**Toy quadcopter drone with propeller guards**

**Who and why**
- Buyer: a toy importer supplying large retail chains, which review their range every year.
- Users: beginners from age 8, in gardens and living rooms. They crash often, so spares matter.
- Volume: 100,000 a year.

**Flight**
- Payload: 10 g, taped under the middle of the belly, with 30 mm free above the floor.
- Flight time: 0.11 h (6.6 min) at an average of 14 W.
- Full throttle: 5,800 rpm at the rotors, and lift of 1.5 times the loaded weight.
- The pilot can tell nose from tail at dusk.

**Size and mass**
- Ready to fly: at most 350 x 350 x 90 mm.
- At most 125 g without payload.

**Rough use**
- Flies on after bumping a wall at 1 m/s.
- Survives a 1 m fall onto a hard floor.
- A rotor blocked by grass or a finger must not burn out its drive.
- Dry weather, short grass, dust.

**Must work with**
- The buyer's 2.4 GHz transmitter, at 50 m.
- The buyer's charger for single 3.7 V lithium packs, with a two-pole BT2.0 connector. The pack comes out without tools.

**Repair and range**
- Whatever breaks in a crash is replaced at home with one small cross-head screwdriver.
- Left and right spares can be told apart by touch.
- The main colour can change each season without changing the rest.

**Standards**
- EN 71-1 and EN 62115.

**Maker**
- A toy factory with its own toolroom, moulding, printing, electronics and assembly lines. Regular suppliers do stamping, turning, die casting, cold forming, springs, rubber, motors, batteries and packaging.

**Design reasoning**

**What the brief asks in numbers**

At the limits the aircraft weighs 125 + 10 = 135 g, so each rotor carries 34 g in hover and must reach 51 g at full throttle. A 1 m fall brings 0.135 x 9.81 x 1 = 1.3 J. A bump at 1 m/s brings 0.5 x 0.135 x 1² = 0.07 J.

**Design decisions**

1. **Rotors at the corners of a square.** I choose 135 mm propellers on 160 mm spacing, which leaves 25 mm between tips. With the arms pointing diagonally, the width over the guards is 160 + 2 x (77.5 + 1.1) = 317 mm. Turned into a plus, the same arms and guards measure 226 + 2 x 79.5 = 385 mm, over the limit.

2. **Large, slow propellers on geared motors.** I estimate 31 g of lift for 3.3 mN m at 4,500 rpm, both growing with speed squared. At 5,800 rpm that is 51 g and 5.5 mN m.
   - A 7 x 20 mm coreless motor (3.7 V, 48,000 rpm unloaded) gives 0.74 mN m per ampere. Driving this propeller directly would take 7.5 A against its rated 1.4 A.
   - Direct drive with 65 mm propellers would suit the motor's speed, but ideal hover power rises by 135/65, which takes the draw from 14 to about 29 W. The pack below would be flat in 4.2 min.
   - One spur stage of 58:9 gives 0.74 x 6.44 x 0.9 = 4.3 mN m per ampere at the rotor. The rated 1.4 A, less 0.08 A idling, gives 5.6 mN m against the 5.5 needed. That 2% rests on estimates, so the propeller's torque and the gear loss must be measured before the motor is settled.

3. **A 3.7 V, 0.55 Ah pack.** Hovering at 135 g takes about 0.92 A a motor, so 4 x 0.92 x 3.7 = 13.6 W. The flight needs 14 x 0.11 = 1.54 Wh of the pack's 2.04 Wh.

4. **One holder for motor and rotor.** Bearings split between the upper and lower shell would be out of line by the shells' fit, 0.1 to 0.2 mm a side, while the shaft has only 0.04 mm of play. So one acetal holder carries two sintered bushes and the motor sleeve, and one tool fixes the 10.05 mm between axes.
   - The motor stands head down, its gear under the pod and its brush end in a slotted tower in the downwash.
   - The slit sleeve is 0.1 mm under the can's size and springs open, so a motor goes in by hand.
   - Module 0.3 keeps the wheel to 17.7 mm. The pinion is shifted outward and the wheel inward by 0.4 module, because nine standard teeth would be undercut.

5. **Lift path without adjustment.** The propeller pulls on the collar and shaft. The E-clip and wheel hub pass the lift to the lower bush. The shaft's flange rests on the upper bush when landed. Flange and shoulder set 0.3 mm of end play.

6. **Two shells with hollow arms.** Walls are 0.9 mm. The white lower shell carries the drives, board, pack and skids, and takes the guards' screws. The upper shell is a lid that also locates the guards' pegs, so its colour can change alone. Wires lie in notches of the arm ribs. Eight screws from below close the shells, and each guard's screw also closes its pod.

7. **Guards only where walls are.** Each covers about 92° on the outer corner. A full ring would add some 360 mm of 2.2 mm rod, or 1.2 g, per rotor. Three oval spokes, 1.9 mm wide and up to 4 mm deep, lie edge-on to the downwash. The blade tip clears them by over 5 mm.

8. **Loop skids.** Two 3.6 mm rods hold the belly 37 mm up. The door takes 0.9 mm of that, leaving 36 mm for the payload. Split, barbed pegs push into the shell and pull out again.

9. **Battery in the belly.** The bay allows 0.8 mm for swelling and 5.5 mm for the pack's leads. A hinged door with a moulded bow latch opens by finger.

10. **Blocked rotors.** The board measures each motor's current, limits it to 3 A and stops all four motors if one stays there for 0.3 s. At 3 A the rotor sees (3 − 0.08) x 4.27 = 12.5 mN m, the design torque for gears, shaft and collar.

11. **Hands and heading.** Each blade of a clockwise propeller, and the arm it belongs to, carries one pip; the others carry two. Front lights are orange, rear ones green.

**Materials and making**

At this volume every plastic piece is injection moulded, and no tool has a slide. Openings, snaps and the hinge are shaped to suit.

- Shells, door, gear covers: ABS. The lower shell's sprue is drilled out of the bay roof.
- Propellers, guards, skids: PP, which bends before it breaks.
- Holder, main gear, collar: acetal. Pinion: PA6, so that unlike plastics mesh.
- Lenses: clear PC.
- Pinion, main gear and propellers: pin-gated in three-plate tools. The rest: two-plate.
- Rotor shaft: 304 wire, cold headed, with groove and knurl rolled and journal ground.
- Flight board: four-layer FR4. Small parts are placed and reflowed, sockets and switch soldered through holes.
- Bought: motors, bushes, E-clips, LEDs, pack, plugs, slide switch, antenna, and 30 screws of one size, 1.4 x 5 mm.

**Wiring**

- Pack to board: 1.3 mm leads through a BT2.0 pair rated 9 A; full throttle takes 5.6 A. Four motors at their 3 A limit take 12 A, against 15 A in bursts.
- Motors: 0.8 mm leads with 3 A plugs. Lights: 0.6 mm leads with smaller plugs.
- The power lead drops through the bay roof and lies folded beside the pack, so the plug can be drawn out.

**Assembly**

1. Press bushes and motor, with its pinion, into each holder. Screw the holders into the lower shell.
2. Press collars on shafts and drop them in from above. Add wheels and clips from below.
3. Snap in the lenses with their LEDs.
4. Pass the power socket into the bay, peg and screw down the board, plug in motors and lights.
5. Close the upper shell and fit the gear covers.
6. Plug in and insert the pack. Fit the door at 155° open.
7. Fit guards, propellers and, last, skids.

For service, a propeller or guard takes one screw and a skid none. With its cover and clip off, a wheel comes off downward.

**Check against the brief**

- Size: met, 317 x 317 x 79.5 mm against 350 x 350 x 90 mm.
- Mass: to be weighed. The estimate is 100 g; a sum over the pieces may reach 112 g, still inside the limit. Full rings make that 112 + 4.8 = 117 g, which leaves 8 g for their supports and for stiffer guards, so the new guards must be weighed too.
- Payload clearance: met, 36 mm against 30 mm. There is no mount, only the door's face for tape.
- Flight time: met by calculation, using 76% of the pack.
- 5,800 rpm: open. By calculation only a fresh pack reaches it. The motor needs 3.6 V at its leads, so a pack at 3.7 V gives an estimated 5,550 rpm, a miss. The buyer must be asked whether a fresh pack is enough; if not, a stronger motor and its gear ratio have to be worked out.
- Lift of 1.5 times the weight: to be tested. The estimate at 100 + 10 g is 4 x 51 / 110 = 1.85 on a fresh pack, falling as it drains. With full rings, at the higher mass of 117 + 10 g, and a pack at 3.7 V it is 4 x 47 / 127 = 1.48, a miss, so a stronger motor would have to cover this too, or the mass come down.
- Bump at 1 m/s: missed. A guard takes an estimated 3.3 N before a spoke meets the blade, which is a bump of about 0.4 m/s. A harder one can stop the rotor, and if it stays blocked for 0.3 s the board cuts the motors. Stiffer guards would weigh more. The guards must take (1 / 0.4)² = 6.25 times the energy before a spoke meets the blade. Their stiffness and reach have to be worked out; the size limit leaves (350 − 317) / 2 = 16.5 mm a side, but only outward, as full rings would stand 160 − 2 x 78.6 = 2.8 mm apart.
- 1 m fall: to be tested.
- Blocked rotor: to be tested; limited to 3 A and 0.3 s.
- Dust and grass: to be tested. Gears are covered, but tower and gills are open, so the toy is not waterproof.
- Transmitter, 50 m reach, lights at dusk: to be tested.
- Charger and tool-free pack: met, with a single 3.7 V pack on a two-pole BT2.0 plug, behind a door that fingers open.
- Home repair: met for propellers, guards and skids, and for the upper shell, door, gear covers and motors, which come off by screws or by hand. Missed for a wheel, rotor shaft, collar, holder or lower shell, because a cross-head screwdriver can't take off the E-clips. These must be sold as one spare, a lower shell with its four drives fitted, though that makes a broken wheel dear.
- Marks: met for propellers. Missed for motors, whose hand shows only in the colours of their leads. The clockwise motors must get a sleeve on their leads that fingers can feel.
- Seasonal colour: met, as only the upper shell carries it. The door comes off only after the skid beside it.
- EN 71-1 and EN 62115: to be tested. The blades are open to fingers on the inner side, which is the price of partial guards. Each guard must become a full ring, held on the inner side too, and be tested for fingers from above and below. It adds 4 x 1.2 = 4.8 g of rod plus supports, and comes off only after its propeller.

The changes named above are due before release, and none is in the model that follows.

design.py (build123d, millimetres) builds the pieces and their assembly, and ends with product, the parts list, where each made piece names the folder of its shop programs. Its other words: bodies: what moves as one, the first standing still; joins: how the copies of a body hold; joints: a tree, each at 0 in the pose drawn; after: joints that move first; holds_by: the pair that keeps a setting, or hand, or load; lifted: off the floor for this move; stops: copies that meet at the end of a range; couples: gears, screws, belts and cables; cables: drawn only; order: each copy with the way it comes from, and how far; show: about six seconds of the product at work; comes_out: pulls right out; limbs: a latch, tab or flap that bends as part of its piece; yearly: how many are made in a year; spec: the ratings, loads, sizes and flows of such a product; turn: leaves its place by turning; drives: what moves each axis; tools: tool points with their payload; balances: it walks, flies, swims or balances; tolerances: datums, sizes and fits that matter, by piece. Part 1 of 2:

FILE: design.py
"""Toy quadcopter with four geared rotors, propeller guards and loop skids."""

import functools
import math
from itertools import accumulate

from build123d import *


# Layout. Heights count from the seam between the shells; the nose points to +y.
SPACING = 160  # from rotor to rotor
ROTOR_R = SPACING / math.sqrt(2)
SEAM = 51  # above the floor
WALL = 0.9
DRAFT = 1
SLIGHT_DRAFT = 0.7  # on bosses, ribs and tubes
WINDOW_DRAFT = 2.5  # where steel shuts on steel
SNUG = 0.05  # a fit that fingers push home
PLAY = 0.1  # a side, between mouldings
LEAD_IN = 0.3
ROTORS = {  # the arm's bearing, the propeller's angle at rest, +1 for anticlockwise from above
    "front left": (135, -42, -1),
    "front right": (45, -12, 1),
    "rear right": (-45, -11, -1),
    "rear left": (-135, 82, 1),
}

# One screw throughout: pan head, cross recess, for plastics
SCREW_D, SCREW_L, SCREW_HEAD_D, SCREW_HEAD_H = 1.4, 5, 2.7, 1.15
PILOT_D, CLEAR_D, BOSS_D, HEAD_SEAT_D = 1.1, 1.7, 3.2, 3
GRIP = 1  # plastic under a head: it leaves two diameters of full thread in the boss
PILOT_L = SCREW_L - GRIP + 0.7
PEG_D, PEG_L = 1.6, 1.8

# Skin: half an arm from the waist to the tip, as (along, across)
RIM = [(24.3, 24.3), (30, 19.7), (38, 16.3), (50, 13.8), (65, 11.7), (80, 9.6), (92, 8.1), (99, 8.5), (106, 10.7), (113, 12), (121.6, 8.5), (125.1, 0)]
DECK_EDGE = ((18.2, 18.2), (25, 12.8), (35, 9), (49, 7.4), (65, 6.1), (80, 4.9), (92, 4.2), (98.5, 5.7), (106, 8.2), (113, 9.6), (119.9, 6.8), (122.7, 0))
BELLY_EDGE = ((19.6, 19.6), (26, 14.5), (36, 10.5), (49, 8), (65, 6.8), (80, 5.9), (92, 5.4), (99, 6.6), (106, 9.4), (113, 11.1), (121, 7.9), (124.2, 0))
FLANK_TURN = 68  # how far the flank curves over before it meets deck or belly
DOME_TOP, DOME_FLAT, DOME_EDGE = 18.3, 3, 3  # the flat takes the sprue
DOME_SIDE = [(22.2, 16.8), (23.6, 15.4), (25.4, 14.7), (25.4, 14)]  # (radius, height) of brow, foot and skirt
POD_TOP, POD_BOTTOM, BELLY = 7.4, -6, -14
DECK = ((20, 15.4), (95, POD_TOP))  # (radius, height): the deck falls between these
KEEL = ((46, BELLY), (88, POD_BOTTOM))  # the belly rises between these
BLEND = 18
SPEAR = [(56, 0.8), (61, 4.8), (98, 2.4)]  # raised panel on each arm
SPEAR_RISE, SPEAR_BEVEL = 0.4, 15
GILL_R, GILL_OFFSET, GILL_PITCH, GILL_W, GILL_L, GILL_SLANT, GILL_FLOOR = 51.5, 12, 2.6, 0.9, 4.4, 18, 5
TOWER_D, TOWER_TOP, TOWER_ROOT, TOWER_EDGE, TOWER_TAPER = 13.2, 16.5, 3, 1.3, 2
TOWER_SLOTS, TOWER_SLOT_PITCH, TOWER_SLOT_W, TOWER_SLOT_R, TOWER_SLOT_FLOOR = 7, 45, 1.1, 4.4, 11
TOWER_BLEND_H, TOWER_BLEND_W = 2.4, 0.8  # where the tower meets the pod
SHROUD_D, SHROUD_NECK, SHROUD_TOP = 9, 5.4, 13.4  # round the rotor's bearings, joined to the tower

# Inside the shells
LIP_T, LIP_H = 0.4, 0.9  # the lower shell's lip stands in a rebate of the upper one
KEEPER_AT, KEEPER_W, KEEPER_GAP = RIM[2], 1.5, 0.3  # ribs that back the lip beside the waist
PIP_D, PIP_H, PIP_PITCH, ARM_PIPS_AT, BLADE_PIPS_AT = 1.2, 0.4, 2.4, 34, 20  # one pip under each clockwise propeller and its arm, two under the others
SHELL_SCREWS = (50, 86.5)  # along each arm
WELL_D, BOSS_H, SPIGOT_H = 4.1, 6, 1.2
SPIGOT_PLAY, POST_PLAY = (0.1, 0.2), 0.25  # a side: more toward the tips, where the shells stray further
WIRE_NOTCH_AT, WIRE_NOTCH_W, WIRE_NOTCH_DEPTH = 4.7, 2.4, 2.8
RIB, RIB_SPAN, TIE_L, TIE_DROP = 0.9, 30, 6, 0.5
MOTOR_STOP_L, MOTOR_STOP_GAP = 3, 0.3

# Gear stage
MODULE, PINION_TEETH, GEAR_TEETH, SHIFT, PRESSURE_ANGLE = 0.3, 9, 58, 0.4, 20
BACKLASH = 0.09  # all of it off the main gear
CENTRES = MODULE * (PINION_TEETH + GEAR_TEETH) / 2
RATIO = GEAR_TEETH / PINION_TEETH
GEAR_Z, GEAR_FACE, GEAR_HUB_D, GEAR_HUB_H = -8.3, 1.5, 4.6, 2.1
GEAR_HOLES, GEAR_HOLE_D, GEAR_HOLE_R = 5, 3.6, 5.2
GEAR_BORE_EDGE = 0.1  # less than the shoulders above the shaft's flats, on which the hub seats
PINION_Z, PINION_FACE, PINION_PRESS, PINION_CRUSH, PINION_FLATS = -9.5, 3, 0.03, 0.1, 3

# Coreless motor 7 x 20, head down
MOTOR_D, MOTOR_L, MOTOR_SHAFT_D, MOTOR_SHAFT_L, MOTOR_NOSE_D, MOTOR_NOSE_H = 7, 20, 1, 5, 2.5, 0.5
MOTOR_Z, MOTOR_CAP_DEPTH, MOTOR_LEAD_AT = -5.8, 0.4, 1.4
CELL_VOLTS, MOTOR_RPM, MOTOR_AMPS, IDLE_AMPS, PEAK_AMPS, GEAR_EFFICIENCY = 3.7, 48000, 1.4, 0.08, 3, 0.9  # the winding has 0.55 ohm

# Holder, bushes, shaft and collar
TUBE_D, TUBE_BORE, TUBE_TOP, TUBE_BOTTOM = 6, 3.4, 13, -5.4
SLEEVE_D, SLEEVE_TOP, SLEEVE_LIP, SLEEVE_LIP_D, SLEEVE_SLIT, SLEEVE_GRIP = 9.1, 4.8, 0.9, 5, 1.2, 0.1  # the slit sleeve springs open by its grip
SLEEVE_SEAT, SLEEVE_RIBS, SLEEVE_RIB_W = 2.8, 3, 0.9  # above its seat it bears on ribs
EAR_AT, EAR_D, EAR_ROOT_T, WEB = 6.8, 4.2, 2.2, 1.2
BUSH_BORE, BUSH_D, BUSH_L, BUSH_FLANGE_D, BUSH_FLANGE_H, BUSH_CHAMFER, BUSH_PRESS = 2, 4, 2, 5, 0.6, 0.2, 0.05  # oil-soaked sintered bush
RUNNING_PLAY, FLANGE_PLAY = 0.04, 0.1  # the shaft's flange and shoulders set the end play: this above the bushes, and twice as much below
SHAFT_D, SHAFT_Z = BUSH_BORE - RUNNING_PLAY, TUBE_TOP + BUSH_FLANGE_H + FLANGE_PLAY
SHAFT_FLANGE_D, SHAFT_FLANGE_H, SHAFT_FLATS, SHAFT_TAIL, SHAFT_EDGE, GEAR_PUSH = 3.4, 0.6, 1.5, 0.8, 0.2, 0.02  # the gear is pushed over two flats by hand
KNURL_D, KNURL_L, KNURL_BITE = 1.85, 4.9, 0.1  # over the crests, which alone are tight in the collar
COLLAR_BORE_BAND = [-0.05, 0.04]  # under and over its size
CLIP_RING_BORE, CLIP_RING_D, CLIP_RING_T, CLIP_RING_GAP, GROOVE_W = 1.2, 3.2, 0.3, 1, 0.35  # E-clip DIN 6799 1.2 and its groove
COLLAR_Z = SHAFT_Z + SHAFT_FLANGE_H  # it is pressed home on the flange
COLLAR_D, COLLAR_FOOT_D, COLLAR_FOOT_H, COLLAR_FLATS, COLLAR_FLAT_H = 3.9, 5, 1, 3.1, 4.5

# Propeller. Rows: radius, leading edge (y, z), trailing edge (y, z), then camber and thickness
PROP_Z, HUB_D, HUB_H, HUB_SINK = 27, 6.1, 11.5, 1.3
BLADE_ROOT = [(0, 5.2, -1.1, -5.2, -1.1, 0, 1.7), (4, 4.8, -0.8, -6.3, -2, 0.2, 1.6), (8, 4.5, -0.7, -8.6, -3.7, 0.5, 1.3), (12.5, 4.3, -0.6, -13, -6.2, 0.9, 1.2)]
BLADE_SPAN = [BLADE_ROOT[-1], (30, 4.6, -0.5, -10.6, -5.4, 0.9, 1.1), (48, 4.9, -0.4, -8.1, -3.9, 0.8, 1), (65, 5.2, -0.4, -5.6, -2.5, 0.6, 0.9)]
BLADE_TIP = [BLADE_SPAN[-1], (66.2, 4.9, -0.4, -5.2, -2.4, 0.5, 0.9), (67, 4.3, -0.4, -4.5, -2.2, 0.4, 0.9), (67.5, 3.2, -0.5, -3.3, -1.8, 0.3, 0.9)]
COLLAR_TOP = PROP_Z - HUB_SINK - GRIP

# Guard, about the rotor's axis and from the top of the pod
GUARD_R, GUARD_H, GUARD_ROD, GUARD_ARC, HOOK_R, HOOK_L = 77.5, 20, 2.2, 46, 2, 0.6
BRIM_W, BRIM_T, BRIM_ARC = 2, 1.2, 42  # the crescent that stiffens the rim
FAN_R, FAN_INNER_R, FAN_T, FAN_HEEL, FAN_CORNER = 13.3, 5.6, 2.2, 4, 1
FAN_HOLE_D, FAN_HOLE_R, FAN_HOLE_PITCH = 1.6, 10.9, 21
GUARD_SCREW_AT = 8
GUARD_PEG_AT = (6.3, 4.4)
SPOKE_D, SPOKE_ANGLE, SPOKE_OFFSET, SPOKE_ROOT = 1.9, 31.5, 3.3, 7.4
SPOKE_DEPTH, SPOKE_KNEE_DEPTH, SPOKE_RAMP = 4, 3.2, 3  # oval: it tapers from the fan to the knee, and is round at the rim
SPOKE_Z = SPOKE_DEPTH / 2 + PLAY
SPOKE_CORNERS = [(44, SPOKE_Z, 160), (73, 9, 9), (74.7, GUARD_H, 1.5)]  # (radius, height, bend radius)

# Skid: corners of its centre line, from the front peg down and back, as (x, y, z, bend radius)
SKID_AT, SKID_TRACK, SKID_REACH, SKID_D, SKID_ARCH = 29, 47, 47, 3.6, 4.3
SKID_TOP_D, SKID_FLARE = 4.8, 2.5
SKID_SOCKET_L, SKID_BARB, SKID_NOSE, SKID_SLIT_W, SKID_SLIT_AT = 7, 0.4, 1.8, 1, 2.2
SKID_SOLE = SKID_D / 2 - SEAM
SKID_CORNERS = [(SKID_AT, SKID_AT, -21, 8), (SKID_TRACK, SKID_REACH, -39.5, 8), (SKID_TRACK, SKID_REACH, SKID_SOLE, 5), (SKID_TRACK, 37, SKID_SOLE, 40), (SKID_TRACK, 13, SKID_SOLE + SKID_ARCH, 80)]

# Gear cover, from the underside of the pod
COVER_R, COVER_TAIL_R, COVER_H, COVER_WALL, COVER_TAPER, COVER_EDGE = 10.9, 6.3, 3.8, 1.1, 4, 1.4
NUB_D, NUB_H, PINION_CUP_D, PINION_CUP_H, DRAIN_D = 5.6, 1.3, 6.8, 1.3, 2
COVER_SCREW_AT, COVER_TAB_W, COVER_TAB_H, COVER_PEG_AT = -18.8, 5.6, 3, (-8.5, 6.1)

# Lens and light
LENS_R, LENS_L, LENS_OVAL, LENS_W, LENS_T = 68, 22, 30, 9, 1.3
LENS_EDGE = [(0, 0), (0.8, 0.1), (LENS_T, 0.6)]  # (depth, inset)
KEEL_SLOPE = (POD_BOTTOM - BELLY) / (KEEL[1][0] - KEEL[0][0])
LENS_Z = BELLY + KEEL_SLOPE * (LENS_R - KEEL[0][0])
WINDOW_W, CLIP_W, CLIP_T, CLIP_H, CLIP_LEAN, CLIP_BARB, CLIP_NOSE, CLIP_TIP, CLIP_PLAY = 5.4, 3.6, 1, 5, 0.3, 0.5, 2.4, 0.45, 0.2
LED_D, LED_FLANGE_D, LED_FLANGE_H, LED_H, LED_LEAD_L, LED_PITCH = 3, 3.8, 1, 5.2, 4, 2.5  # 3 mm LED (T-1)
LED_SEAT_D, LED_SEAT_H = 5.1, 4.1

# Battery bay and door
CELL_L, CELL_W, CELL_T, CELL_X, CELL_ROOM, CELL_SWELL = 43, 25, 8.5, -3, 0.5, 0.8  # pouch cell 852540
LEAD_ROOM = 5.5  # behind the cell, where its leads come out and turn
BAY_W, BAY_L, BAY_CORNER = 32, CELL_L + CELL_ROOM + LEAD_ROOM, 1
BAY_ROOF, CELL_Y = BELLY + CELL_T + CELL_SWELL, (LEAD_ROOM - CELL_ROOM) / 2
GUIDE_T, GUIDE_L, GUIDE_RAMP, CELL_STOP_X = 1.2, 28, (0.5, 1.5), -12  # the guide reaches the bay's mouth
GUIDE_X = CELL_X + CELL_W / 2 + CELL_ROOM + GUIDE_T / 2
ROOF_WINDOW, ROOF_WINDOW_Y, SPRUE_HOLE_D = (11, 7), 10.5, 4  # the sprue is drilled out of the roof
LEAD_WINDOW, LEAD_WINDOW_Y, LEAD_WINDOW_FLARE = (5.2, 17), 1.5, 20  # the power lead's socket drops through it
DOOR_LAP, DOOR_VENTS, DOOR_VENT, DOOR_VENT_PITCH = 0.8, 7, (18, 1.6), 4.5
DOOR_SWING = 126.5  # until it lies on the skid
KNUCKLE_R, KNUCKLE_W, KNUCKLE_ROOT, HINGE_GAP, STUB_D, STUB_L = 1.9, 9.6, 7.5, 0.2, 2.2, 3.4
CRADLE_W, CRADLE_T, CRADLE_MOUTH, CRADLE_NOSE = 3.2, 1, 2.3, 0.3  # the door's stubs lie in two cradles that open toward the bay
STUB_FLAT, DOOR_FIT_ANGLE = 0.35, 155  # a flat lets each stub over its cradle's nose, at an angle that the fitted skid bars
CRADLE_R, CRADLE_Y = STUB_D / 2 + PLAY, KNUCKLE_W / 2 + HINGE_GAP
HINGE_X, HINGE_Z = BAY_W / 2 + DOOR_LAP + 2 * KNUCKLE_R, BELLY - KNUCKLE_R - HINGE_GAP
LATCH_W, LATCH_T, LATCH_TOP, LATCH_GAP, LATCH_SLANT, LATCH_LEAN, LATCH_TAB, LATCH_BARB, LATCH_PRESS = 11, 1.6, -1, 1.1, 0.6, 2.4, 4.5, 1.2, 8.5  # 4 N free it
TAB_LIP, TAB_LIP_W, BARB_W = 1, 5, 2.5  # a lip for the fingertip, between two barbs
LATCH_ROOT_X, LATCH_CATCH_Z = -BAY_W / 2 + 2 * PLAY - LATCH_T, BELLY + WALL + 2 * PLAY
LATCH_X, LATCH_BOW_Z = LATCH_ROOT_X - LATCH_SLANT - LATCH_GAP / 2, LATCH_TOP - LATCH_GAP / 2 - LATCH_T  # the middle of its bow
LATCH_TIP_X = LATCH_X - LATCH_GAP / 2 - LATCH_T - LATCH_LEAN

# Flight board and what stands on it
BOARD_W, BOARD_L, BOARD_T, BOARD_Z, BOARD_CORNER = 42, 40, 1, 1, 3
TONGUE_W, TONGUE_END, TONGUE_STAY_Y = 13, -32.5, -27
BOARD_SCREW_Y, BOARD_REST_AT, BOARD_REST_D = 17, (10.5, 18.2), 2.2
BOARD_PEG_D, BOARD_PEG_HOLE = 1.2, 1.4  # on two of the rests
BOARD_PEGS = [(way * BOARD_REST_AT[0], way * BOARD_REST_AT[1]) for way in (1, -1)]
MOTOR_SOCKET_AT, LIGHT_SOCKET_AT = (16.5, 15.5), (17.5, 9.5)
EH = dict(pitch=2.5, length=7.5, width=3.8, height=6, mated=8.1, offset=0.3, hole=1)  # JST EH, 2 poles
PICOBLADE = dict(pitch=1.25, length=4.25, width=3.2, height=4.2, mated=5.7, offset=-0.45, hole=0.5)  # Molex PicoBlade, 2 poles
SOCKET_WALL, SOCKET_FLOOR, PIN_L, PIN_D, KEY_W = 0.5, 1, 2.4, 0.45, 1
POWER_X, POWER_PADS_Y, POWER_HOLE = 13.4, (2, 5.4), 1.2  # the lead is soldered through these holes, and a dab of hot melt takes its pull
POWER_PLUG_Y, POWER_PLUG_Z, POWER_FOLD_Y = -4, -10.4, 19
POWER_PLUG = dict(pitch=2, thick=4, wide=6.4, length=7, grip=4.5, depth=4)  # BT2.0 pair, its housings
ANTENNA_AT, ANTENNA_D, ANTENNA_L, ANTENNA_RISE, ANTENNA_BEND, ANTENNA_HOLE = (-18.5, 1), 0.7, 31, 11, 3, 0.8
MOTOR_WIRE, LIGHT_WIRE, POWER_WIRE = 0.8, 0.6, 1.3

# Slide switch SK-12D07, under the board's tongue
SLIDE_SWITCH_L = 8.6  # body length along the travel
SLIDE_SWITCH_W = 4.4  # body width
SLIDE_SWITCH_H = 4.5  # body height, along the lever
SLIDE_SWITCH_TURN = 90  # 0: lever up from the board, 90: lever level with the board
SLIDE_SWITCH_MID = 2.2  # height of the body's middle above the board
SLIDE_SWITCH_LEVER = 4  # how far the lever stands out
SLIDE_SWITCH_LEVER_X = 2  # lever size along the travel
SLIDE_SWITCH_LEVER_Y = 1.5  # lever size across
SLIDE_SWITCH_TRAVEL = 2  # travel from one position to the next
SLIDE_SWITCH_WAYS = 2  # positions
SLIDE_SWITCH_PINS = [[-2, 0], [0, 0], [2, 0]]  # pins' places on the board, x and y
SLIDE_SWITCH_PEGS = [-4.1, 4.1]  # x of the frame's solder legs, if it has them
SLIDE_SWITCH_PIN = 0.6  # pin width
SWITCH_AT, SWITCH_PIN_HOLE, SWITCH_LEG_HOLE = (-6, -30), 0.9, 1.5
SWITCH_Z = BOARD_Z - SLIDE_SWITCH_MID

UP = (Align.CENTER, Align.CENTER, Align.MIN)
DOWN = (Align.CENTER, Align.CENTER, Align.MAX)
FAR = 140  # past the tips of the arms
QUARTERS = ((-1, 1), (1, 1), (1, -1), (-1, -1))  # in the order of ROTORS


def level(z, x=0):
    return Plane((x, 0, z))


def both_sides(x, y):
    return Locations((x, y), (x, -y))


def each_arm():
    return PolarLocations(0, len(ROTORS), 45)


def height_at(crown, radius):
    """The height of deck or belly at a distance from the centre."""
    radius = min(max(radius, crown[0][0]), crown[-1][0])
    return next(p + (q - p) * (radius - a) / (b - a) for (a, p), (b, q) in zip(crown, crown[1:]) if radius <= b)


def flank_line(edge, crown, turn, inset):
    """A line from the waist to the tip of an arm, part of the way up the flank; inset moves it into the wall."""
    t, end = math.radians(turn), math.radians(FLANK_TURN)
    lean = lambda a: math.radians(3) * a + 1 - math.cos(a)
    half = []
    for rim, top in zip(map(Vector, RIM), map(Vector, edge)):
        way, run, rise = (top - rim).normalized(), (top - rim).length / lean(end), height_at(crown, top.length) / math.sin(end)
        inward = way * abs(rise) * math.cos(t) - Vector(0, 0, math.copysign(run, rise) * (math.radians(3) + math.sin(t)))
        half.append(rim + way * run * lean(t) + Vector(0, 0, rise * math.sin(t)) + inward.normalized() * inset)
    run = [0, *accumulate(math.dist(a, b) for a, b in zip(RIM, RIM[1:]))]
    ways = [Vector(1, -1).normalized() * (half[1] - half[0]).length / run[1], Vector(0, -1) * (half[-1] - half[-2]).length / (run[-1] - run[-2])]
    return Wire([Edge.make_spline(half, ways, parameters=run, scale=False)])


def disc(crown, inset):
    """Deck or belly: its profile, turned about the centre."""
    profile = [(r, z - inset * math.copysign(1, z)) for r, z in [(0, crown[0][1]), *crown, (FAR, crown[-1][1])]]
    with BuildPart() as turned:
        with BuildSketch(Plane.XZ):
            with BuildLine():
                FilletPolyline(*profile, radius=BLEND)
                Polyline(profile[-1], (FAR, 0), (0, 0), profile[0])
            make_face()
        revolve(axis=Axis.Z)
    return turned.part.solid().rotate(Axis.Z, 12)


@functools.cache
def skin(edge, crown, inset):
    """The X-shaped body on one side of the seam: the disc, trimmed to the flank."""
    side = Shell.make_loft([flank_line(edge, crown, turn, inset) for turn in (-14, 4, 22, 40, 58, 76)]).face()
    flank = Shell([face.rotate(Axis.Z, bearing) for bearing in (45, 135, 225, 315) for face in (side, side.mirror(Plane.XZ))])
    return min(disc(crown, inset).split(flank, Keep.ALL), key=lambda solid: solid.volume)


def seam_face(inset):
    """The body's outline at the seam, so far inside the rim."""
    return skin(BELLY_EDGE, KEEL, inset).faces().sort_by(Axis.Z)[-1]


def dome(inset):
    top, side = DOME_TOP - inset, [(r - inset / 2, z - inset) for r, z in DOME_SIDE]
    with BuildPart() as cap:
        with BuildSketch(Plane.XZ) as profile:
            with BuildLine():
                TangentArc((DOME_FLAT, top), side[0], tangent=(1, -0.02))
                Polyline(*side, (0, side[-1][1]), (0, top), (DOME_FLAT, top))
            make_face()
            fillet(profile.vertices().filter_by_position(Axis.X, side[0][0], side[1][0]), DOME_EDGE)
        revolve(axis=Axis.Z)
    return cap.part


def post(x, y, d, start, end, draft=SLIGHT_DRAFT):
    """A boss or core pin that is d across at its end and grows toward its start."""
    length, base = abs(end - start), Plane((x, y, start), z_dir=(0, 0, end - start))
    return Solid.make_cone(d / 2 + length * math.tan(math.radians(draft)), d / 2, length, base) if draft else Solid.make_cylinder(d / 2, length, base)


def pilot(x, y, mouth, floor):
    """The cored hole that a screw forms its thread in."""
    return post(x, y, PILOT_D - PLAY, mouth, floor)


def tower(inset):
    """The cap over the motor, and the shroud round the bearings beside it."""
    with BuildPart() as shroud:
        with BuildSketch(level(TOWER_ROOT, ROTOR_R)):
            Circle(SHROUD_D / 2 - inset)
            Rectangle(CENTRES, SHROUD_NECK - 2 * inset, align=(Align.MAX, Align.CENTER))
        extrude(amount=SHROUD_TOP - TOWER_ROOT - inset, taper=DRAFT)
    with BuildPart() as cap:
        with BuildSketch(level(TOWER_ROOT, ROTOR_R - CENTRES)):
            Circle(TOWER_D / 2 - inset)
        extrude(amount=TOWER_TOP - TOWER_ROOT - inset, taper=TOWER_TAPER)
        fillet(cap.edges().group_by(Axis.Z)[-1], TOWER_EDGE - inset)
        add(shroud.part)
    return cap.part


def tower_blend():
    top, foot = POD_TOP + TOWER_BLEND_H, POD_TOP - WALL / 2
    r = TOWER_D / 2 - (POD_TOP - TOWER_ROOT) * math.tan(math.radians(TOWER_TAPER))
    with BuildPart() as blend:
        with BuildSketch(Plane.XZ):
            with BuildLine():
                arc = TangentArc((r - 2 * PLAY, top), (r + TOWER_BLEND_W + LEAD_IN, foot), tangent=(0.15, -1))
                Polyline(arc @ 1, (0, foot), (0, top), arc @ 0)
            make_face()
        revolve(axis=Axis.Z)
    return Pos(ROTOR_R - CENTRES, 0) * blend.part


def spear():
    slope = (DECK[1][1] - DECK[0][1]) / (DECK[1][0] - DECK[0][0])
    with BuildPart() as panel:
        with BuildSketch(Plane((0, 0, DECK[0][1] - slope * DECK[0][0] + SPEAR_RISE), x_dir=(1, 0, slope), z_dir=(-slope, 0, 1))):
            Polygon(*[(x, -y) for x, y in SPEAR], *SPEAR[::-1], align=None)
        extrude(amount=-2 * WALL, taper=-SPEAR_BEVEL)
    return panel.part


@functools.cache
def upper_openings():
    """Gills, tower slots, and the holes for holder, guard and the guard's post, of one arm."""
    with BuildPart() as cuts:
        with BuildSketch(level(GILL_FLOOR)):
            for side in (1, -1):
                with Locations((GILL_R, side * GILL_OFFSET)), GridLocations(GILL_PITCH, 0, 3, 1):
                    SlotOverall(GILL_L, GILL_W, rotation=side * (90 + GILL_SLANT))
        extrude(amount=DECK[0][1] - GILL_FLOOR, taper=-WINDOW_DRAFT)
        with BuildSketch(level(TOWER_SLOT_FLOOR, ROTOR_R - CENTRES)):
            with PolarLocations(TOWER_SLOT_R + TOWER_SLOT_W, TOWER_SLOTS, TOWER_SLOT_PITCH, TOWER_SLOTS * TOWER_SLOT_PITCH):
                SlotOverall(2 * TOWER_SLOT_W + WALL, TOWER_SLOT_W)
        extrude(amount=DOME_TOP - TOWER_SLOT_FLOOR, taper=-WINDOW_DRAFT)
        add(post(ROTOR_R, 0, TUBE_D + PLAY, SHROUD_TOP + PLAY, SHROUD_TOP - WALL - PLAY, 3))
        for side in (1, -1):
            add(post(ROTOR_R + GUARD_PEG_AT[0], side * GUARD_PEG_AT[1], PEG_D + 2 * PLAY, POD_TOP + 1, POD_TOP - WALL - PLAY, 3))
        add(post(ROTOR_R + GUARD_SCREW_AT, 0, BOSS_D + 2 * POST_PLAY, POD_TOP + 1, POD_TOP - FAN_T, 3))
    return cuts.part


@functools.cache
def upper_outside():
    with BuildPart() as body:
        add(skin(DECK_EDGE, DECK, 0))
        add(dome(0))
        with each_arm():
            add(spear() + tower(0) + tower_blend())
        with each_arm():
            add(upper_openings(), mode=Mode.SUBTRACT)
    return body.part


def boss_end(r):
    """The height at which a boss of the upper shell stands on its well."""
    return height_at(DECK, r) - BOSS_H


def upper_fittings():
    """The bosses of one arm, its two keepers behind the lip, and the rib in its tower that keeps the motor down."""
    along, rim = KEEPER_AT
    back, step = rim - WALL - KEEPER_GAP, LIP_H + PLAY
    with BuildPart() as fittings:
        with BuildSketch(Plane.YZ.offset(along)):
            Polygon((back - KEEPER_W, 0), (back - LEAD_IN, 0), (back, step), (rim, step), (rim, DECK[0][1]), (back - KEEPER_W - LEAD_IN, DECK[0][1]), align=None)
            mirror(about=Plane.YZ)
        extrude(amount=RIB / 2, both=True)
        for r in SHELL_SCREWS:
            add(post(r, 0, BOSS_D, height_at(DECK, r) - WALL / 2, boss_end(r)))
            add(pilot(r, 0, boss_end(r), boss_end(r) + PILOT_L), mode=Mode.SUBTRACT)
        with BuildSketch(level(MOTOR_Z + MOTOR_L + MOTOR_STOP_GAP, ROTOR_R - CENTRES + TOWER_D / 2 - WALL)):
            Rectangle(MOTOR_STOP_L, RIB, align=(Align.MAX, Align.CENTER))
        extrude(amount=TOWER_TOP - MOTOR_Z - MOTOR_L, taper=-DRAFT)
    return fittings.part


@functools.cache
def upper_room():
    with BuildPart() as room:
        add(skin(DECK_EDGE, DECK, WALL))
        extrude(seam_face(LIP_T), amount=LIP_H + PLAY, dir=(0, 0, 1))  # rebate
        add(dome(WALL))
        with each_arm():
            add(tower(WALL) + post(ROTOR_R - CENTRES, 0, TOWER_D - 2 * WALL - 2 * LEAD_IN, POD_TOP - WALL - PLAY, POD_TOP + TOWER_BLEND_H - WALL, 20))  # an even wall under the blend
        with each_arm():
            add(upper_fittings(), mode=Mode.SUBTRACT)
        add(post(SWITCH_AT[0], TONGUE_STAY_Y, PEG_D, DOME_TOP, BOARD_Z + BOARD_T + PLAY), mode=Mode.SUBTRACT)  # backs the board at the switch
    return room.part


def make_upper_shell():
    with BuildPart() as shell:
        add(upper_outside())
        add(upper_room(), mode=Mode.SUBTRACT)
    return shell.part


def screw_wells():
    with BuildPart() as wells:
        for r in SHELL_SCREWS:
            add(post(r, 0, WELL_D, BELLY - 1, boss_end(r) - GRIP))
            add(post(r, 0, CLEAR_D, boss_end(r) - GRIP, boss_end(r), 0))
    return wells.part


def lower_arm_openings():
    """Skid socket, screw wells and the holes in the pod's floor, of one arm."""
    with BuildPart() as cuts:
        add(post(SKID_AT * math.sqrt(2), 0, SKID_D + PLAY, BELLY - 1, BELLY + SKID_SOCKET_L + PLAY))
        add(screw_wells())
        with BuildSketch(level(POD_BOTTOM - 1, ROTOR_R)):
            Circle(TUBE_D / 2 + PLAY)
            with Locations((-CENTRES, 0)):
                Circle(SLEEVE_D / 2 + PLAY)
            with Locations((-CENTRES / 2, 0)):
                Rectangle(CENTRES, WEB + 4 * PLAY)
            with both_sides(*COVER_PEG_AT):
                Circle(PEG_D / 2 + PLAY)
        extrude(amount=1 + WALL + PLAY)
        add(pilot(ROTOR_R + COVER_SCREW_AT, 0, POD_BOTTOM - 1, POD_BOTTOM + PILOT_L))
        add(post(ROTOR_R + GUARD_SCREW_AT, 0, PEG_D, POD_BOTTOM - 1, -TIE_DROP))  # cores the guard's post
    return cuts.part


def cell_guides():
    """The rib beside the cell, with its ramp, and the stop that keeps the cell off its leads."""
    with BuildPart() as ribs:
        with BuildSketch(level(BAY_ROOF)):
            with Locations((GUIDE_X, CELL_Y)):
                Rectangle(GUIDE_T, GUIDE_L)
            with Locations((CELL_STOP_X, CELL_Y - CELL_L / 2 - CELL_ROOM)):
                Rectangle(GUIDE_T, LEAD_ROOM, align=(Align.CENTER, Align.MAX))
        extrude(amount=BELLY + LEAD_IN - BAY_ROOF, taper=SLIGHT_DRAFT)
        guide = ribs.faces().group_by(Axis.Z)[0].sort_by(Axis.X)[-1]
        chamfer(guide.edges().sort_by(Axis.X)[0], *GUIDE_RAMP, reference=guide)
        stop = ribs.faces().group_by(Axis.Z)[0].sort_by(Axis.X)[0]
        chamfer(stop.edges().sort_by(Axis.Y)[-1], *GUIDE_RAMP, reference=stop)
    return ribs.part


@functools.cache
def lower_openings():
    """All that is open to the underside."""
    with BuildPart() as cuts:
        with BuildSketch(level(BAY_ROOF)):
            RectangleRounded(BAY_W, BAY_L, BAY_CORNER)
        extrude(amount=BELLY - BAY_ROOF - 1, taper=-DRAFT)
        add(cell_guides(), mode=Mode.SUBTRACT)
        with BuildSketch(level(BAY_ROOF)):
            with both_sides(CELL_X, ROOF_WINDOW_Y):
                RectangleRounded(*ROOF_WINDOW, 2)
        extrude(amount=WALL + PLAY, taper=3)
        with BuildSketch(level(BELLY - 1, LATCH_TIP_X - 2 * PLAY)):
            Rectangle(-LATCH_TIP_X - BAY_W / 2 + 2 * WALL, LATCH_W + 1.5, align=(Align.MIN, Align.CENTER))
        extrude(amount=LATCH_TOP - BELLY + 1, taper=WINDOW_DRAFT)
        with each_arm():
            add(lower_arm_openings())
    return cuts.part


def cradle_room():
    """The seat of a stub and its way in, over the nose. A window above lets the core form it."""
    nose_z = -STUB_D / 2 + HINGE_GAP + CRADLE_NOSE
    nose = (-math.sqrt(CRADLE_R**2 - nose_z**2), nose_z)
    top, lean = BELLY + WALL + PLAY - HINGE_Z, math.tan(math.radians(3))
    with BuildPart() as room:
        with BuildSketch(Plane.XZ), Locations((HINGE_X, HINGE_Z)):
            with BuildSketch(mode=Mode.PRIVATE) as seat:
                with BuildLine():
                    ThreePointArc(nose, (0, -CRADLE_R), (CRADLE_R, 0))
                    Polyline((CRADLE_R, 0), (CRADLE_R + top * lean, top), (-CRADLE_MOUTH - (top + CRADLE_R) * lean, top), (-CRADLE_MOUTH, -CRADLE_R), (nose[0] - 2 * PLAY, nose_z), nose)
                make_face()
            add(seat.sketch)
        extrude(amount=BAY_L / 2, both=True)
        with BuildSketch(level(HINGE_Z - CRADLE_R - PLAY)), both_sides(HINGE_X, CRADLE_Y + CRADLE_W / 2):
            Rectangle(4 * CRADLE_MOUTH, CRADLE_W + PLAY)
        extrude(amount=top + 2 * CRADLE_R, taper=-3, mode=Mode.INTERSECT)
    return room.part


def pip_row(hand):
    return GridLocations(0, PIP_PITCH, 1, 1 if hand < 0 else 2)


@functools.cache
def lower_outside():
    with BuildPart() as body:
        add(skin(BELLY_EDGE, KEEL, 0))
        with BuildSketch(level(HINGE_Z - CRADLE_R - CRADLE_T)), both_sides(HINGE_X - CRADLE_MOUTH + 2 * PLAY, CRADLE_Y + CRADLE_W / 2):  # cradles
            Rectangle(CRADLE_MOUTH + CRADLE_R + CRADLE_T - 2 * PLAY, CRADLE_W - 2 * PLAY, align=(Align.MIN, Align.CENTER))
        extrude(amount=BELLY + WALL / 2 - HINGE_Z + CRADLE_R + CRADLE_T, taper=-DRAFT)
        for bearing, _, hand in ROTORS.values():
            with Locations(Rot(0, 0, bearing) * Pos(ARM_PIPS_AT, 0, BELLY)), pip_row(hand):
                Cone(PIP_D / 4, PIP_D / 2, PIP_H, align=DOWN)
        add(lower_openings(), mode=Mode.SUBTRACT)
    return body.part


def lower_arm_fittings():
    """Wells, notched ribs, lens catches and bosses of one arm."""
    with BuildPart() as fittings:
        for r in SHELL_SCREWS:
            with BuildSketch(level(0, r)):
                Rectangle(RIB, RIB_SPAN)
            extrude(amount=BELLY, taper=-SLIGHT_DRAFT)
            with Locations((r, 0, 0)), both_sides(0, WIRE_NOTCH_AT):
                Box(2 * RIB, WIRE_NOTCH_W, WIRE_NOTCH_DEPTH, align=DOWN, mode=Mode.SUBTRACT)
            add(post(r, 0, WELL_D + 2 * WALL + LEAD_IN, BELLY, 0))
        for way in (1, -1):
            with BuildSketch(level(LENS_Z + way * KEEL_SLOPE * LENS_L / 2 + CLIP_H, LENS_R + way * (LENS_L / 2 + CLIP_LEAN + RIB / 2))):
                Rectangle(RIB + 2 * CLIP_LEAN, CLIP_W + 1)
            extrude(amount=-CLIP_H, taper=-SLIGHT_DRAFT)
        add(post(SKID_AT * math.sqrt(2), 0, SKID_D + 2 * WALL + LEAD_IN, BELLY, BELLY + SKID_SOCKET_L))
        with BuildSketch(level(BELLY + SKID_SOCKET_L - TIE_DROP, (SKID_AT * math.sqrt(2) + SHELL_SCREWS[0]) / 2)):  # ties the socket to the well
            Rectangle(TIE_L, RIB)
        extrude(amount=TIE_DROP - SKID_SOCKET_L, taper=-SLIGHT_DRAFT)
        with BuildSketch(level(-TIE_DROP, ROTOR_R)):  # tie the pod's bosses to its flank
            with PolarLocations(GUARD_SCREW_AT + TIE_L / 2, 3, -90, 270):
                Rectangle(TIE_L + RIB, RIB)
        extrude(amount=TIE_DROP + POD_BOTTOM, taper=-SLIGHT_DRAFT)
        add(post(ROTOR_R + COVER_SCREW_AT, 0, BOSS_D, POD_BOTTOM, POD_BOTTOM + PILOT_L + WALL))
        add(post(ROTOR_R + GUARD_SCREW_AT, 0, BOSS_D + LEAD_IN, POD_BOTTOM, 0))
        for side in (1, -1):
            add(post(ROTOR_R, side * EAR_AT, BOSS_D, POD_BOTTOM, 0))
            add(pilot(ROTOR_R, side * EAR_AT, 0, POD_BOTTOM + WALL + PLAY), mode=Mode.SUBTRACT)
    return fittings.part


def lens_window():
    """It opens toward the inside, as the clips do."""
    with BuildPart() as window:
        for rise in (-1, CLIP_H + 1):
            flare = 2 * PLAY + 2 * rise * math.tan(math.radians(WINDOW_DRAFT))
            with BuildSketch(Plane((LENS_R, 0, LENS_Z + rise), x_dir=(1, 0, KEEL_SLOPE), z_dir=(-KEEL_SLOPE, 0, 1))):
                Rectangle((LENS_L + flare + PLAY) * math.hypot(1, KEEL_SLOPE), WINDOW_W + flare)
        loft()
    return window.part


def board_posts(start, end):
    with BuildPart() as posts:
        with BuildSketch(level(start)):
            with both_sides(0, BOARD_SCREW_Y):
                Circle(BOSS_D / 2 + (BOARD_Z - start) * math.tan(math.radians(SLIGHT_DRAFT)))
            with GridLocations(2 * BOARD_REST_AT[0], 2 * BOARD_REST_AT[1], 2, 2):
                Circle(BOARD_REST_D / 2 + (BOARD_Z - start) * math.tan(math.radians(SLIGHT_DRAFT)))
        extrude(amount=end - start, taper=SLIGHT_DRAFT)
        for side in (1, -1):
            add(pilot(0, side * BOARD_SCREW_Y, BOARD_Z, BAY_ROOF + WALL), mode=Mode.SUBTRACT)
    return posts.part


def switch_notch():
    with BuildPart() as notch:
        with BuildSketch(level(SWITCH_Z - SLIDE_SWITCH_LEVER_Y / 2 - 0.5)):
            with Locations((SWITCH_AT[0], SWITCH_AT[1] - SLIDE_SWITCH_H / 2 - SLIDE_SWITCH_LEVER / 2 - 1)):
                Rectangle(SLIDE_SWITCH_LEVER_X + SLIDE_SWITCH_TRAVEL + 1, SLIDE_SWITCH_LEVER + 2)
        extrude(amount=-SWITCH_Z + SLIDE_SWITCH_LEVER_Y / 2 + 0.5, taper=-3)
    return notch.part


@functools.cache
def lower_room():
    with BuildPart() as bay:
        with BuildSketch(level(BAY_ROOF + WALL)):
            RectangleRounded(BAY_W + 2 * WALL, BAY_L + 2 * WALL, BAY_CORNER + WALL)
        extrude(amount=BELLY - BAY_ROOF - WALL, taper=-DRAFT)
        add(board_posts(BAY_ROOF + WALL, 0))
    with BuildPart() as room:
        add(skin(BELLY_EDGE, KEEL, WALL))
        add(bay.part, mode=Mode.SUBTRACT)
        with each_arm():
            add(lower_arm_fittings(), mode=Mode.SUBTRACT)
        with each_arm():
            add(lens_window())
        add(switch_notch())
        add(cradle_room())
        with BuildSketch(level(BAY_ROOF, POWER_X)), Locations((0, LEAD_WINDOW_Y)):
            RectangleRounded(*LEAD_WINDOW, 1)
        extrude(amount=WALL + PLAY, taper=-LEAD_WINDOW_FLARE)
    return room.part


@functools.cache
def lower_upstands():
    """What rises past the seam: the lip, the wells, whose spigots centre the upper shell's bosses, and the posts for board and guards. A guard's screw also closes its pod."""
    with BuildPart() as spigot:
        for r, play in zip(SHELL_SCREWS, SPIGOT_PLAY):
            add(post(r, 0, WELL_D + 2 * WALL, 0, boss_end(r) + SPIGOT_H))
            add(post(r, 0, BOSS_D + 2 * play, boss_end(r) + SPIGOT_H, boss_end(r), 10), mode=Mode.SUBTRACT)
        add(screw_wells(), mode=Mode.SUBTRACT)
        add(post(ROTOR_R + GUARD_SCREW_AT, 0, BOSS_D, 0, POD_TOP))
        add(pilot(ROTOR_R + GUARD_SCREW_AT, 0, POD_TOP, POD_TOP - PILOT_L), mode=Mode.SUBTRACT)
    with BuildPart() as upstands:
        extrude(seam_face(LIP_T + PLAY) - seam_face(WALL), amount=LIP_H, dir=(0, 0, 1))
        extrude(switch_notch().faces().sort_by(Axis.Z)[-1], amount=LIP_H, taper=-3, mode=Mode.SUBTRACT)
        add(board_posts(0, BOARD_Z))
        with Locations(*BOARD_PEGS):
            add(post(0, 0, BOARD_PEG_D, BOARD_Z, BOARD_Z + BOARD_T, 0) + post(0, 0, BOARD_PEG_D - 2 * LEAD_IN, BOARD_Z + BOARD_T, BOARD_Z + BOARD_T + 2 * LEAD_IN, 26))
        with each_arm():
            add(spigot.part)
    return upstands.part


def make_lower_shell():
    with BuildPart() as shell:
        add(lower_outside())
        add(lower_room(), mode=Mode.SUBTRACT)
        add(post(0, 0, SPRUE_HOLE_D, BAY_ROOF, BAY_ROOF + WALL, 0), mode=Mode.SUBTRACT)
        add(lower_upstands())
    return shell.part


def latch_leg(z):
    """The outer face of the latch's free leg."""
    return LATCH_TIP_X + LATCH_LEAN * (z - BELLY) / (LATCH_BOW_Z - BELLY)


def latch():
    """A bow spring with two barbs, and a thumb tab with a lip."""
    bow_r, catch, leg, tab = LATCH_GAP / 2 + LATCH_T, LATCH_CATCH_Z, latch_leg(LATCH_CATCH_Z), BELLY - LATCH_TAB
    with BuildPart() as spring:
        with BuildSketch(Plane.XZ):
            with BuildLine():
                CenterArc((LATCH_X, LATCH_BOW_Z), bow_r, 0, 180)
                Polyline((LATCH_X - bow_r, LATCH_BOW_Z), (leg, catch), (leg - PLAY, tab), (leg + LATCH_T, tab), (leg + LATCH_T + PLAY, catch), (LATCH_X - LATCH_GAP / 2, LATCH_BOW_Z))
                CenterArc((LATCH_X, LATCH_BOW_Z), LATCH_GAP / 2, 0, 180)
                Polyline((LATCH_X + LATCH_GAP / 2, LATCH_BOW_Z), (LATCH_ROOT_X, BELLY - WALL), (LATCH_ROOT_X + LATCH_T, BELLY - WALL), (LATCH_X + bow_r, LATCH_BOW_Z))
            make_face()
        extrude(amount=LATCH_W, both=True)
        with BuildSketch(Plane.XZ.offset(LATCH_W / 2 - BARB_W), Plane.XZ.offset(-LATCH_W / 2)):
            Polygon((latch_leg(catch + 3), catch + 3), (leg - LATCH_BARB, catch + 0.5), (leg - LATCH_BARB, catch), (leg + WALL, catch), align=None)
        extrude(amount=BARB_W)
        with BuildSketch(Plane.XZ):
            Polygon((leg, tab), (leg, tab + TAB_LIP + LEAD_IN), (leg - TAB_LIP - PLAY, tab + TAB_LIP), (leg - TAB_LIP - PLAY, tab), align=None)
        extrude(amount=TAB_LIP_W / 2, both=True)
        with BuildSketch(Plane.YZ):
            side = [(LATCH_W / 2 - PLAY, tab - 1), (LATCH_W / 2, catch), (LATCH_W / 2 - 2 * PLAY, LATCH_TOP + 1)]
            Polygon(*side, *[(-y, z) for y, z in side[::-1]], align=None)
        extrude(amount=BAY_W, both=True, mode=Mode.INTERSECT)
    return spring.part


def make_battery_door():
    with BuildPart() as door:
        with BuildSketch(level(BELLY)):
            RectangleRounded(BAY_W + 2 * DOOR_LAP, BAY_L + 2 * DOOR_LAP, BAY_CORNER + DOOR_LAP)
        extrude(amount=-WALL, taper=3)
        with BuildSketch(level(BELLY, CELL_X)):
            with GridLocations(0, DOOR_VENT_PITCH, 1, DOOR_VENTS):
                SlotOverall(*DOOR_VENT)
        extrude(amount=-WALL, taper=-3, mode=Mode.SUBTRACT)
        with BuildSketch(Plane.XZ):  # knuckle
            with Locations((HINGE_X, HINGE_Z)):
                Circle(KNUCKLE_R)
            Polygon((KNUCKLE_ROOT, BELLY), (KNUCKLE_ROOT, BELLY - WALL), (HINGE_X - KNUCKLE_R / 2, HINGE_Z - KNUCKLE_R / 2), (HINGE_X, BELLY - HINGE_GAP - PLAY), (HINGE_X - KNUCKLE_R, BELLY), align=None)
        extrude(amount=KNUCKLE_W / 2, both=True)
        with BuildSketch(Plane.XZ), Locations((HINGE_X, HINGE_Z)):  # stubs
            Circle(STUB_D / 2)
            with PolarLocations(STUB_D - STUB_FLAT, 1, 270 - DOOR_FIT_ANGLE):
                Rectangle(STUB_D, STUB_D, mode=Mode.SUBTRACT)
        extrude(amount=KNUCKLE_W / 2 + STUB_L, both=True)
        add(latch())
    return door.part


def cover_outline(inset):
    with BuildSketch() as outline:
        Circle(COVER_R - inset)
        with Locations((-CENTRES, 0)):
            Circle(COVER_TAIL_R - inset)
        slope = math.asin((COVER_R - COVER_TAIL_R) / CENTRES)
        sides = [(x - (r - inset) * math.sin(slope), (r - inset) * math.cos(slope)) for x, r in ((0, COVER_R), (-CENTRES, COVER_TAIL_R))]
        Polygon(*sides, *[(x, -y) for x, y in sides[::-1]], align=None)
    return outline.sketch


def cover_body(inset):
    with BuildPart() as body:
        extrude(cover_outline(inset), amount=inset - COVER_H, dir=(0, 0, 1), taper=COVER_TAPER)
        fillet(body.edges().group_by(Axis.Z)[0], COVER_EDGE - inset)
        add(post(0, 0, NUB_D - 2 * inset, inset - COVER_H, inset - COVER_H - NUB_H, 35))
        add(post(-CENTRES, 0, PINION_CUP_D - 2 * inset, inset - COVER_H, inset - COVER_H - PINION_CUP_H, 35))
    return body.part


def make_gear_cover():
    with BuildPart() as cover:
        add(cover_body(0))
        with BuildSketch():  # screw tab
            with Locations((COVER_SCREW_AT + COVER_TAB_W / 4, 0)):
                SlotCenterToCenter(COVER_TAB_W / 2, COVER_TAB_W)
        extrude(amount=-COVER_TAB_H, taper=3)
        add(cover_body(COVER_WALL), mode=Mode.SUBTRACT)
        add(post(COVER_SCREW_AT, 0, CLEAR_D, 0, -GRIP, 0), mode=Mode.SUBTRACT)
        add(post(COVER_SCREW_AT, 0, HEAD_SEAT_D, -COVER_H, -GRIP), mode=Mode.SUBTRACT)
        with Locations((-CENTRES, 0, 0)):  # clears the end of the motor's shaft, and drains
            Hole(DRAIN_D / 2)
        for side in (1, -1):
            add(post(COVER_PEG_AT[0], side * COVER_PEG_AT[1], PEG_D + LEAD_IN, WALL / 2 - COVER_H + LEAD_IN, 0))
            add(post(COVER_PEG_AT[0], side * COVER_PEG_AT[1], PEG_D, 0, PEG_L, 0))
        chamfer(cover.edges().group_by(Axis.Z)[-1], LEAD_IN)
    return cover.part


def make_lens():
    seat = Plane((0, 0, 0), x_dir=(1, 0, KEEL_SLOPE), z_dir=(-KEEL_SLOPE, 0, 1))
    with BuildPart() as lens:
        for depth, inset in LENS_EDGE:
            with BuildSketch(seat.offset(-depth)):
                Ellipse(LENS_OVAL / 2 - inset, LENS_W / 2 - inset)
                Rectangle(LENS_L * math.hypot(1, KEEL_SLOPE) - 2 * inset - depth / 2, 2 * LENS_W, mode=Mode.INTERSECT)
        loft(ruled=True)
        for way in (1, -1):  # clips
            root, end = way * KEEL_SLOPE * LENS_L / 2, way * LENS_L / 2
            catch = root + CLIP_H + CLIP_PLAY
            with BuildSketch(Plane.XZ):
                Polygon((end, root), *[(end + way * (CLIP_LEAN + x), catch + z) for x, z in ((0, 0), (CLIP_BARB, 0), (CLIP_BARB, LEAD_IN), (CLIP_TIP - CLIP_T - PLAY, CLIP_NOSE), (-CLIP_T - PLAY, CLIP_NOSE))],
                        (end - way * CLIP_T, root - 2 * LEAD_IN), align=None)
            extrude(amount=CLIP_W / 2, both=True)
        add(post(0, 0, LED_SEAT_D, -LENS_T / 2, LED_SEAT_H))
        with Locations((0, 0, LED_SEAT_H)):
            CounterSinkHole((LED_D + PLAY) / 2, (LED_D + LEAD_IN) / 2, LED_H - LED_FLANGE_H + PLAY, 60)
    return lens.part


def blade_curve(row, along):
    """A point of the camber line: along runs from -1 at the trailing edge to 1 at the leading edge."""
    x, lead_y, lead_z, trail_y, trail_z, camber, _ = row
    share = (along + 1) / 2
    return Vector(x, trail_y + (lead_y - trail_y) * share, trail_z + (lead_z - trail_z) * share + camber * (1 - along**2))


def blade_section(row):
    """Back, tail, face and nose of the blade."""
    def at(turn):
        t = math.radians(turn)
        return blade_curve(row, math.cos(t)) + Vector(0, 0, row[-1] / 2 * math.copysign(abs(round(math.sin(t), 9)) ** 0.45, math.sin(t)))

    quarters = ((25, 55, 90, 125, 155), (155, 170, 180, 190, 205), (205, 235, 270, 305, 335), (335, 350, 360, 370, 385))
    return Wire([Edge.make_spline([at(t) for t in turns], [at(t + 1) - at(t - 1) for t in (turns[0], turns[-1])]) for turns in quarters])


def blade_stretches(hand):
    """The rows from tip to tip, in five stretches; hand is 1 for a propeller that turns anticlockwise."""
    opposite = lambda rows: [(-x, -ty, tz, -ly, lz, c, t) for x, ly, lz, ty, tz, c, t in rows[::-1]]
    stretches = [opposite(BLADE_TIP), opposite(BLADE_SPAN), opposite(BLADE_ROOT)[:-1] + BLADE_ROOT, BLADE_SPAN, BLADE_TIP]
    return [[(hand * x, *rest) for x, *rest in rows][::hand] for rows in stretches]


def collar_key(play, bottom):
    """The collar's stem with its two flats, up to z = 0. The play is round the stem only: the flats wedge in the hub, so that it can't rock under its screw."""
    with BuildPart() as stem:
        add(post(0, 0, COLLAR_D + 2 * play, bottom, 0))
        with BuildSketch(), both_sides(0, COLLAR_FLATS / 2 - play / 2 + COLLAR_D / 2):
            Rectangle(2 * COLLAR_D, COLLAR_D)
        extrude(amount=4 * play - COLLAR_FLAT_H, taper=SLIGHT_DRAFT, mode=Mode.SUBTRACT)
    return stem.part

def propeller(hand):
    with BuildPart() as prop:
        for rows in blade_stretches(hand):
            add(Solid.make_loft([blade_section(row) for row in rows]))
        share = (BLADE_PIPS_AT - BLADE_SPAN[0][0]) / (BLADE_SPAN[1][0] - BLADE_SPAN[0][0])
        row = [a + (b - a) * share for a, b in zip(*BLADE_SPAN[:2])]
        middle = blade_curve(row, 0)
        for way in (1, -1):  # on both blades, for balance
            with Locations(Location((way * hand * middle.X, way * middle.Y, middle.Z), (0, 0, 90))), pip_row(hand):
                Cone(PIP_D / 4, PIP_D / 2 + PLAY, row[-1] / 2 + PIP_H, align=DOWN)
        add(post(0, 0, HUB_D - 2 * PLAY, -HUB_SINK, -HUB_H))
        add(post(0, 0, HUB_D - 2 * LEAD_IN, -HUB_SINK, 0, 3))
        CounterBoreHole(CLEAR_D / 2, HEAD_SEAT_D / 2, HUB_SINK, HUB_H)
        with Locations((0, 0, COLLAR_TOP - PROP_Z)):
            add(collar_key(SNUG, -HUB_H), mode=Mode.SUBTRACT)
        chamfer(prop.edges().group_by(Axis.Z)[0].sort_by(SortBy.RADIUS)[0], LEAD_IN)
    return prop.part


def make_propeller_cw():
    return propeller(-1)


def make_propeller_ccw():
    return propeller(1)


def bent(start, corners, end):
    """A line from start to end round corners (x, y, z, bend radius)."""
    points = [Vector(p[:3]) for p in (start, *corners, end)]
    with BuildLine() as line:
        last = points[0]
        for before, corner, after, (*_, radius) in zip(points, points[1:], points[2:], corners):
            into, out = (corner - before).normalized(), (after - corner).normalized()
            lead = radius * math.tan(math.radians(into.get_angle(out)) / 2)
            Line(last, corner - into * lead)
            TangentArc(corner - into * lead, last := corner + out * lead, tangent=into)
        Line(last, points[-1])
    return line.wire()


def spoke_line(start):
    """A spoke's centre line in the XZ plane: level, then up, then out into the rim."""
    return bent((start, 0, SPOKE_Z), [(r, 0, z, bend) for r, z, bend in SPOKE_CORNERS], (GUARD_R, 0, GUARD_H))


def rod(path, d):
    with BuildPart() as part:
        with BuildSketch(Plane(path @ 0, z_dir=path % 0)), Locations(Rot(0, 0, 50)):
            Circle(d / 2)
        sweep(path=path)
    return part.part


def spoke(start):
    """It rises out of the fan as a rib, and keeps its width throughout."""
    edges = spoke_line(start + SPOKE_RAMP).order_edges()
    oval = lambda edge, end, depth: Plane(edge @ end, x_dir=(0, 1, 0), z_dir=edge % end) * Wire([Edge.make_ellipse(SPOKE_D / 2, depth / 2)])
    root, knee, neck = oval(edges[0], 0, SPOKE_DEPTH), oval(edges[3], 0, SPOKE_KNEE_DEPTH), oval(edges[5], 0, SPOKE_D)
    with BuildPart() as part:
        add(Solid.make_loft([Plane((start, 0, FAN_T / 2), x_dir=(0, 1, 0), z_dir=(1, 0, 0)) * Wire([Edge.make_ellipse(SPOKE_D / 2, SPOKE_D / 2 + PLAY / 2)]), root]))
        add(Solid.sweep_multi([root, knee], Wire(edges[:3])))
        add(Solid.sweep_multi([knee, neck], Wire(edges[3:5])))
        add(Solid.sweep(neck, Wire(edges[5:])))
    return part.part


def make_guard():
    on_rim = lambda angle, r=GUARD_R: Vector(r, 0).rotate(Axis.Z, angle)
    heel = (FAN_HEEL * math.sin(math.radians(SPOKE_ANGLE)) + SPOKE_OFFSET + FAN_T / 2 + PLAY) / math.cos(math.radians(SPOKE_ANGLE))
    toe = heel + FAN_R * math.tan(math.radians(SPOKE_ANGLE))
    with BuildLine() as rim:
        ThreePointArc(on_rim(-GUARD_ARC), on_rim(0), on_rim(GUARD_ARC))
        for side in (1, -1):
            end = on_rim(side * GUARD_ARC)
            inward, onward = -end.normalized(), end.normalized().rotate(Axis.Z, side * 90)
            TangentArc(end, end + (inward + onward) * HOOK_R, tangent=onward)
            Line(end + (inward + onward) * HOOK_R, end + (inward + onward) * HOOK_R + inward * HOOK_L)
    with BuildPart() as guard:
        with BuildSketch() as fan:
            Circle(FAN_R)
            Polygon((FAN_HEEL, -heel), (FAN_HEEL + FAN_R, -toe), (FAN_HEEL + FAN_R, toe), (FAN_HEEL, heel), align=None, mode=Mode.INTERSECT)
            Circle(FAN_INNER_R, mode=Mode.SUBTRACT)
            fillet(fan.vertices().group_by(Axis.X)[0], FAN_CORNER)
            with PolarLocations(FAN_HOLE_R, 4, -1.5 * FAN_HOLE_PITCH, 4 * FAN_HOLE_PITCH):
                Circle(FAN_HOLE_D / 2, mode=Mode.SUBTRACT)
        extrude(amount=FAN_T)
        with Locations((GUARD_SCREW_AT, 0, FAN_T)):
            CounterBoreHole(CLEAR_D / 2, HEAD_SEAT_D / 2, FAN_T - GRIP)
        with both_sides(*GUARD_PEG_AT):
            Cylinder(PEG_D / 2, PEG_L, align=DOWN)
        chamfer(guard.edges().group_by(Axis.Z)[0], LEAD_IN)
        add(spoke(FAN_R - SPOKE_RAMP - SPOKE_D / 2))
        with Locations(*[Rot(0, 0, side * SPOKE_ANGLE) * Pos(0, side * SPOKE_OFFSET) for side in (1, -1)]):
            add(spoke(SPOKE_ROOT))
        with Locations((0, 0, GUARD_H)):
            add(rod(rim.wire(), GUARD_ROD))
        with BuildSketch(level(GUARD_H)):
            with BuildLine():
                ThreePointArc(on_rim(-BRIM_ARC), on_rim(0, GUARD_R + BRIM_W), on_rim(BRIM_ARC))
                ThreePointArc(on_rim(-BRIM_ARC), on_rim(0, GUARD_R + PLAY), on_rim(BRIM_ARC))
            make_face()
        extrude(amount=BRIM_T / 2, both=True)
    return guard.part


def skid_line():
    corners = SKID_CORNERS + [(x, -y, z, bend) for x, y, z, bend in SKID_CORNERS[::-1]]
    return bent((SKID_AT, SKID_AT, BELLY - SKID_FLARE), corners, (SKID_AT, -SKID_AT, BELLY - SKID_FLARE))


def skid_peg():
    """As thick as the rod, and split; its barbs spring out over the socket, and their ramps let go under a firm pull."""
    r, neck = SKID_D / 2, SKID_SOCKET_L + PLAY
    with BuildPart() as peg:
        with BuildSketch(level(neck)):
            Circle(r)
        for rise, across, along in ((SKID_BARB / 2, r, r + SKID_BARB), (SKID_BARB + PLAY, r, r + SKID_BARB), (SKID_NOSE, r - SKID_BARB, r - LEAD_IN)):
            with BuildSketch(level(neck + rise)):
                Ellipse(across, along)
        loft(ruled=True)
        add(post(0, 0, SKID_D, 0, neck))
        with BuildSketch(Plane.YZ), Locations((0, SKID_SLIT_AT + SKID_SOCKET_L / 2)):
            SlotOverall(SKID_SOCKET_L, SKID_SLIT_W, rotation=90)
        extrude(amount=SKID_D, both=True, mode=Mode.SUBTRACT)
    return peg.part


def make_skid():
    with BuildPart() as skid:
        add(rod(skid_line(), SKID_D))
        with Locations((SKID_AT, 0, BELLY)), both_sides(0, SKID_AT):
            Cone(SKID_D / 2, SKID_TOP_D / 2, SKID_FLARE, align=DOWN)
            add(skid_peg())
    return skid.part
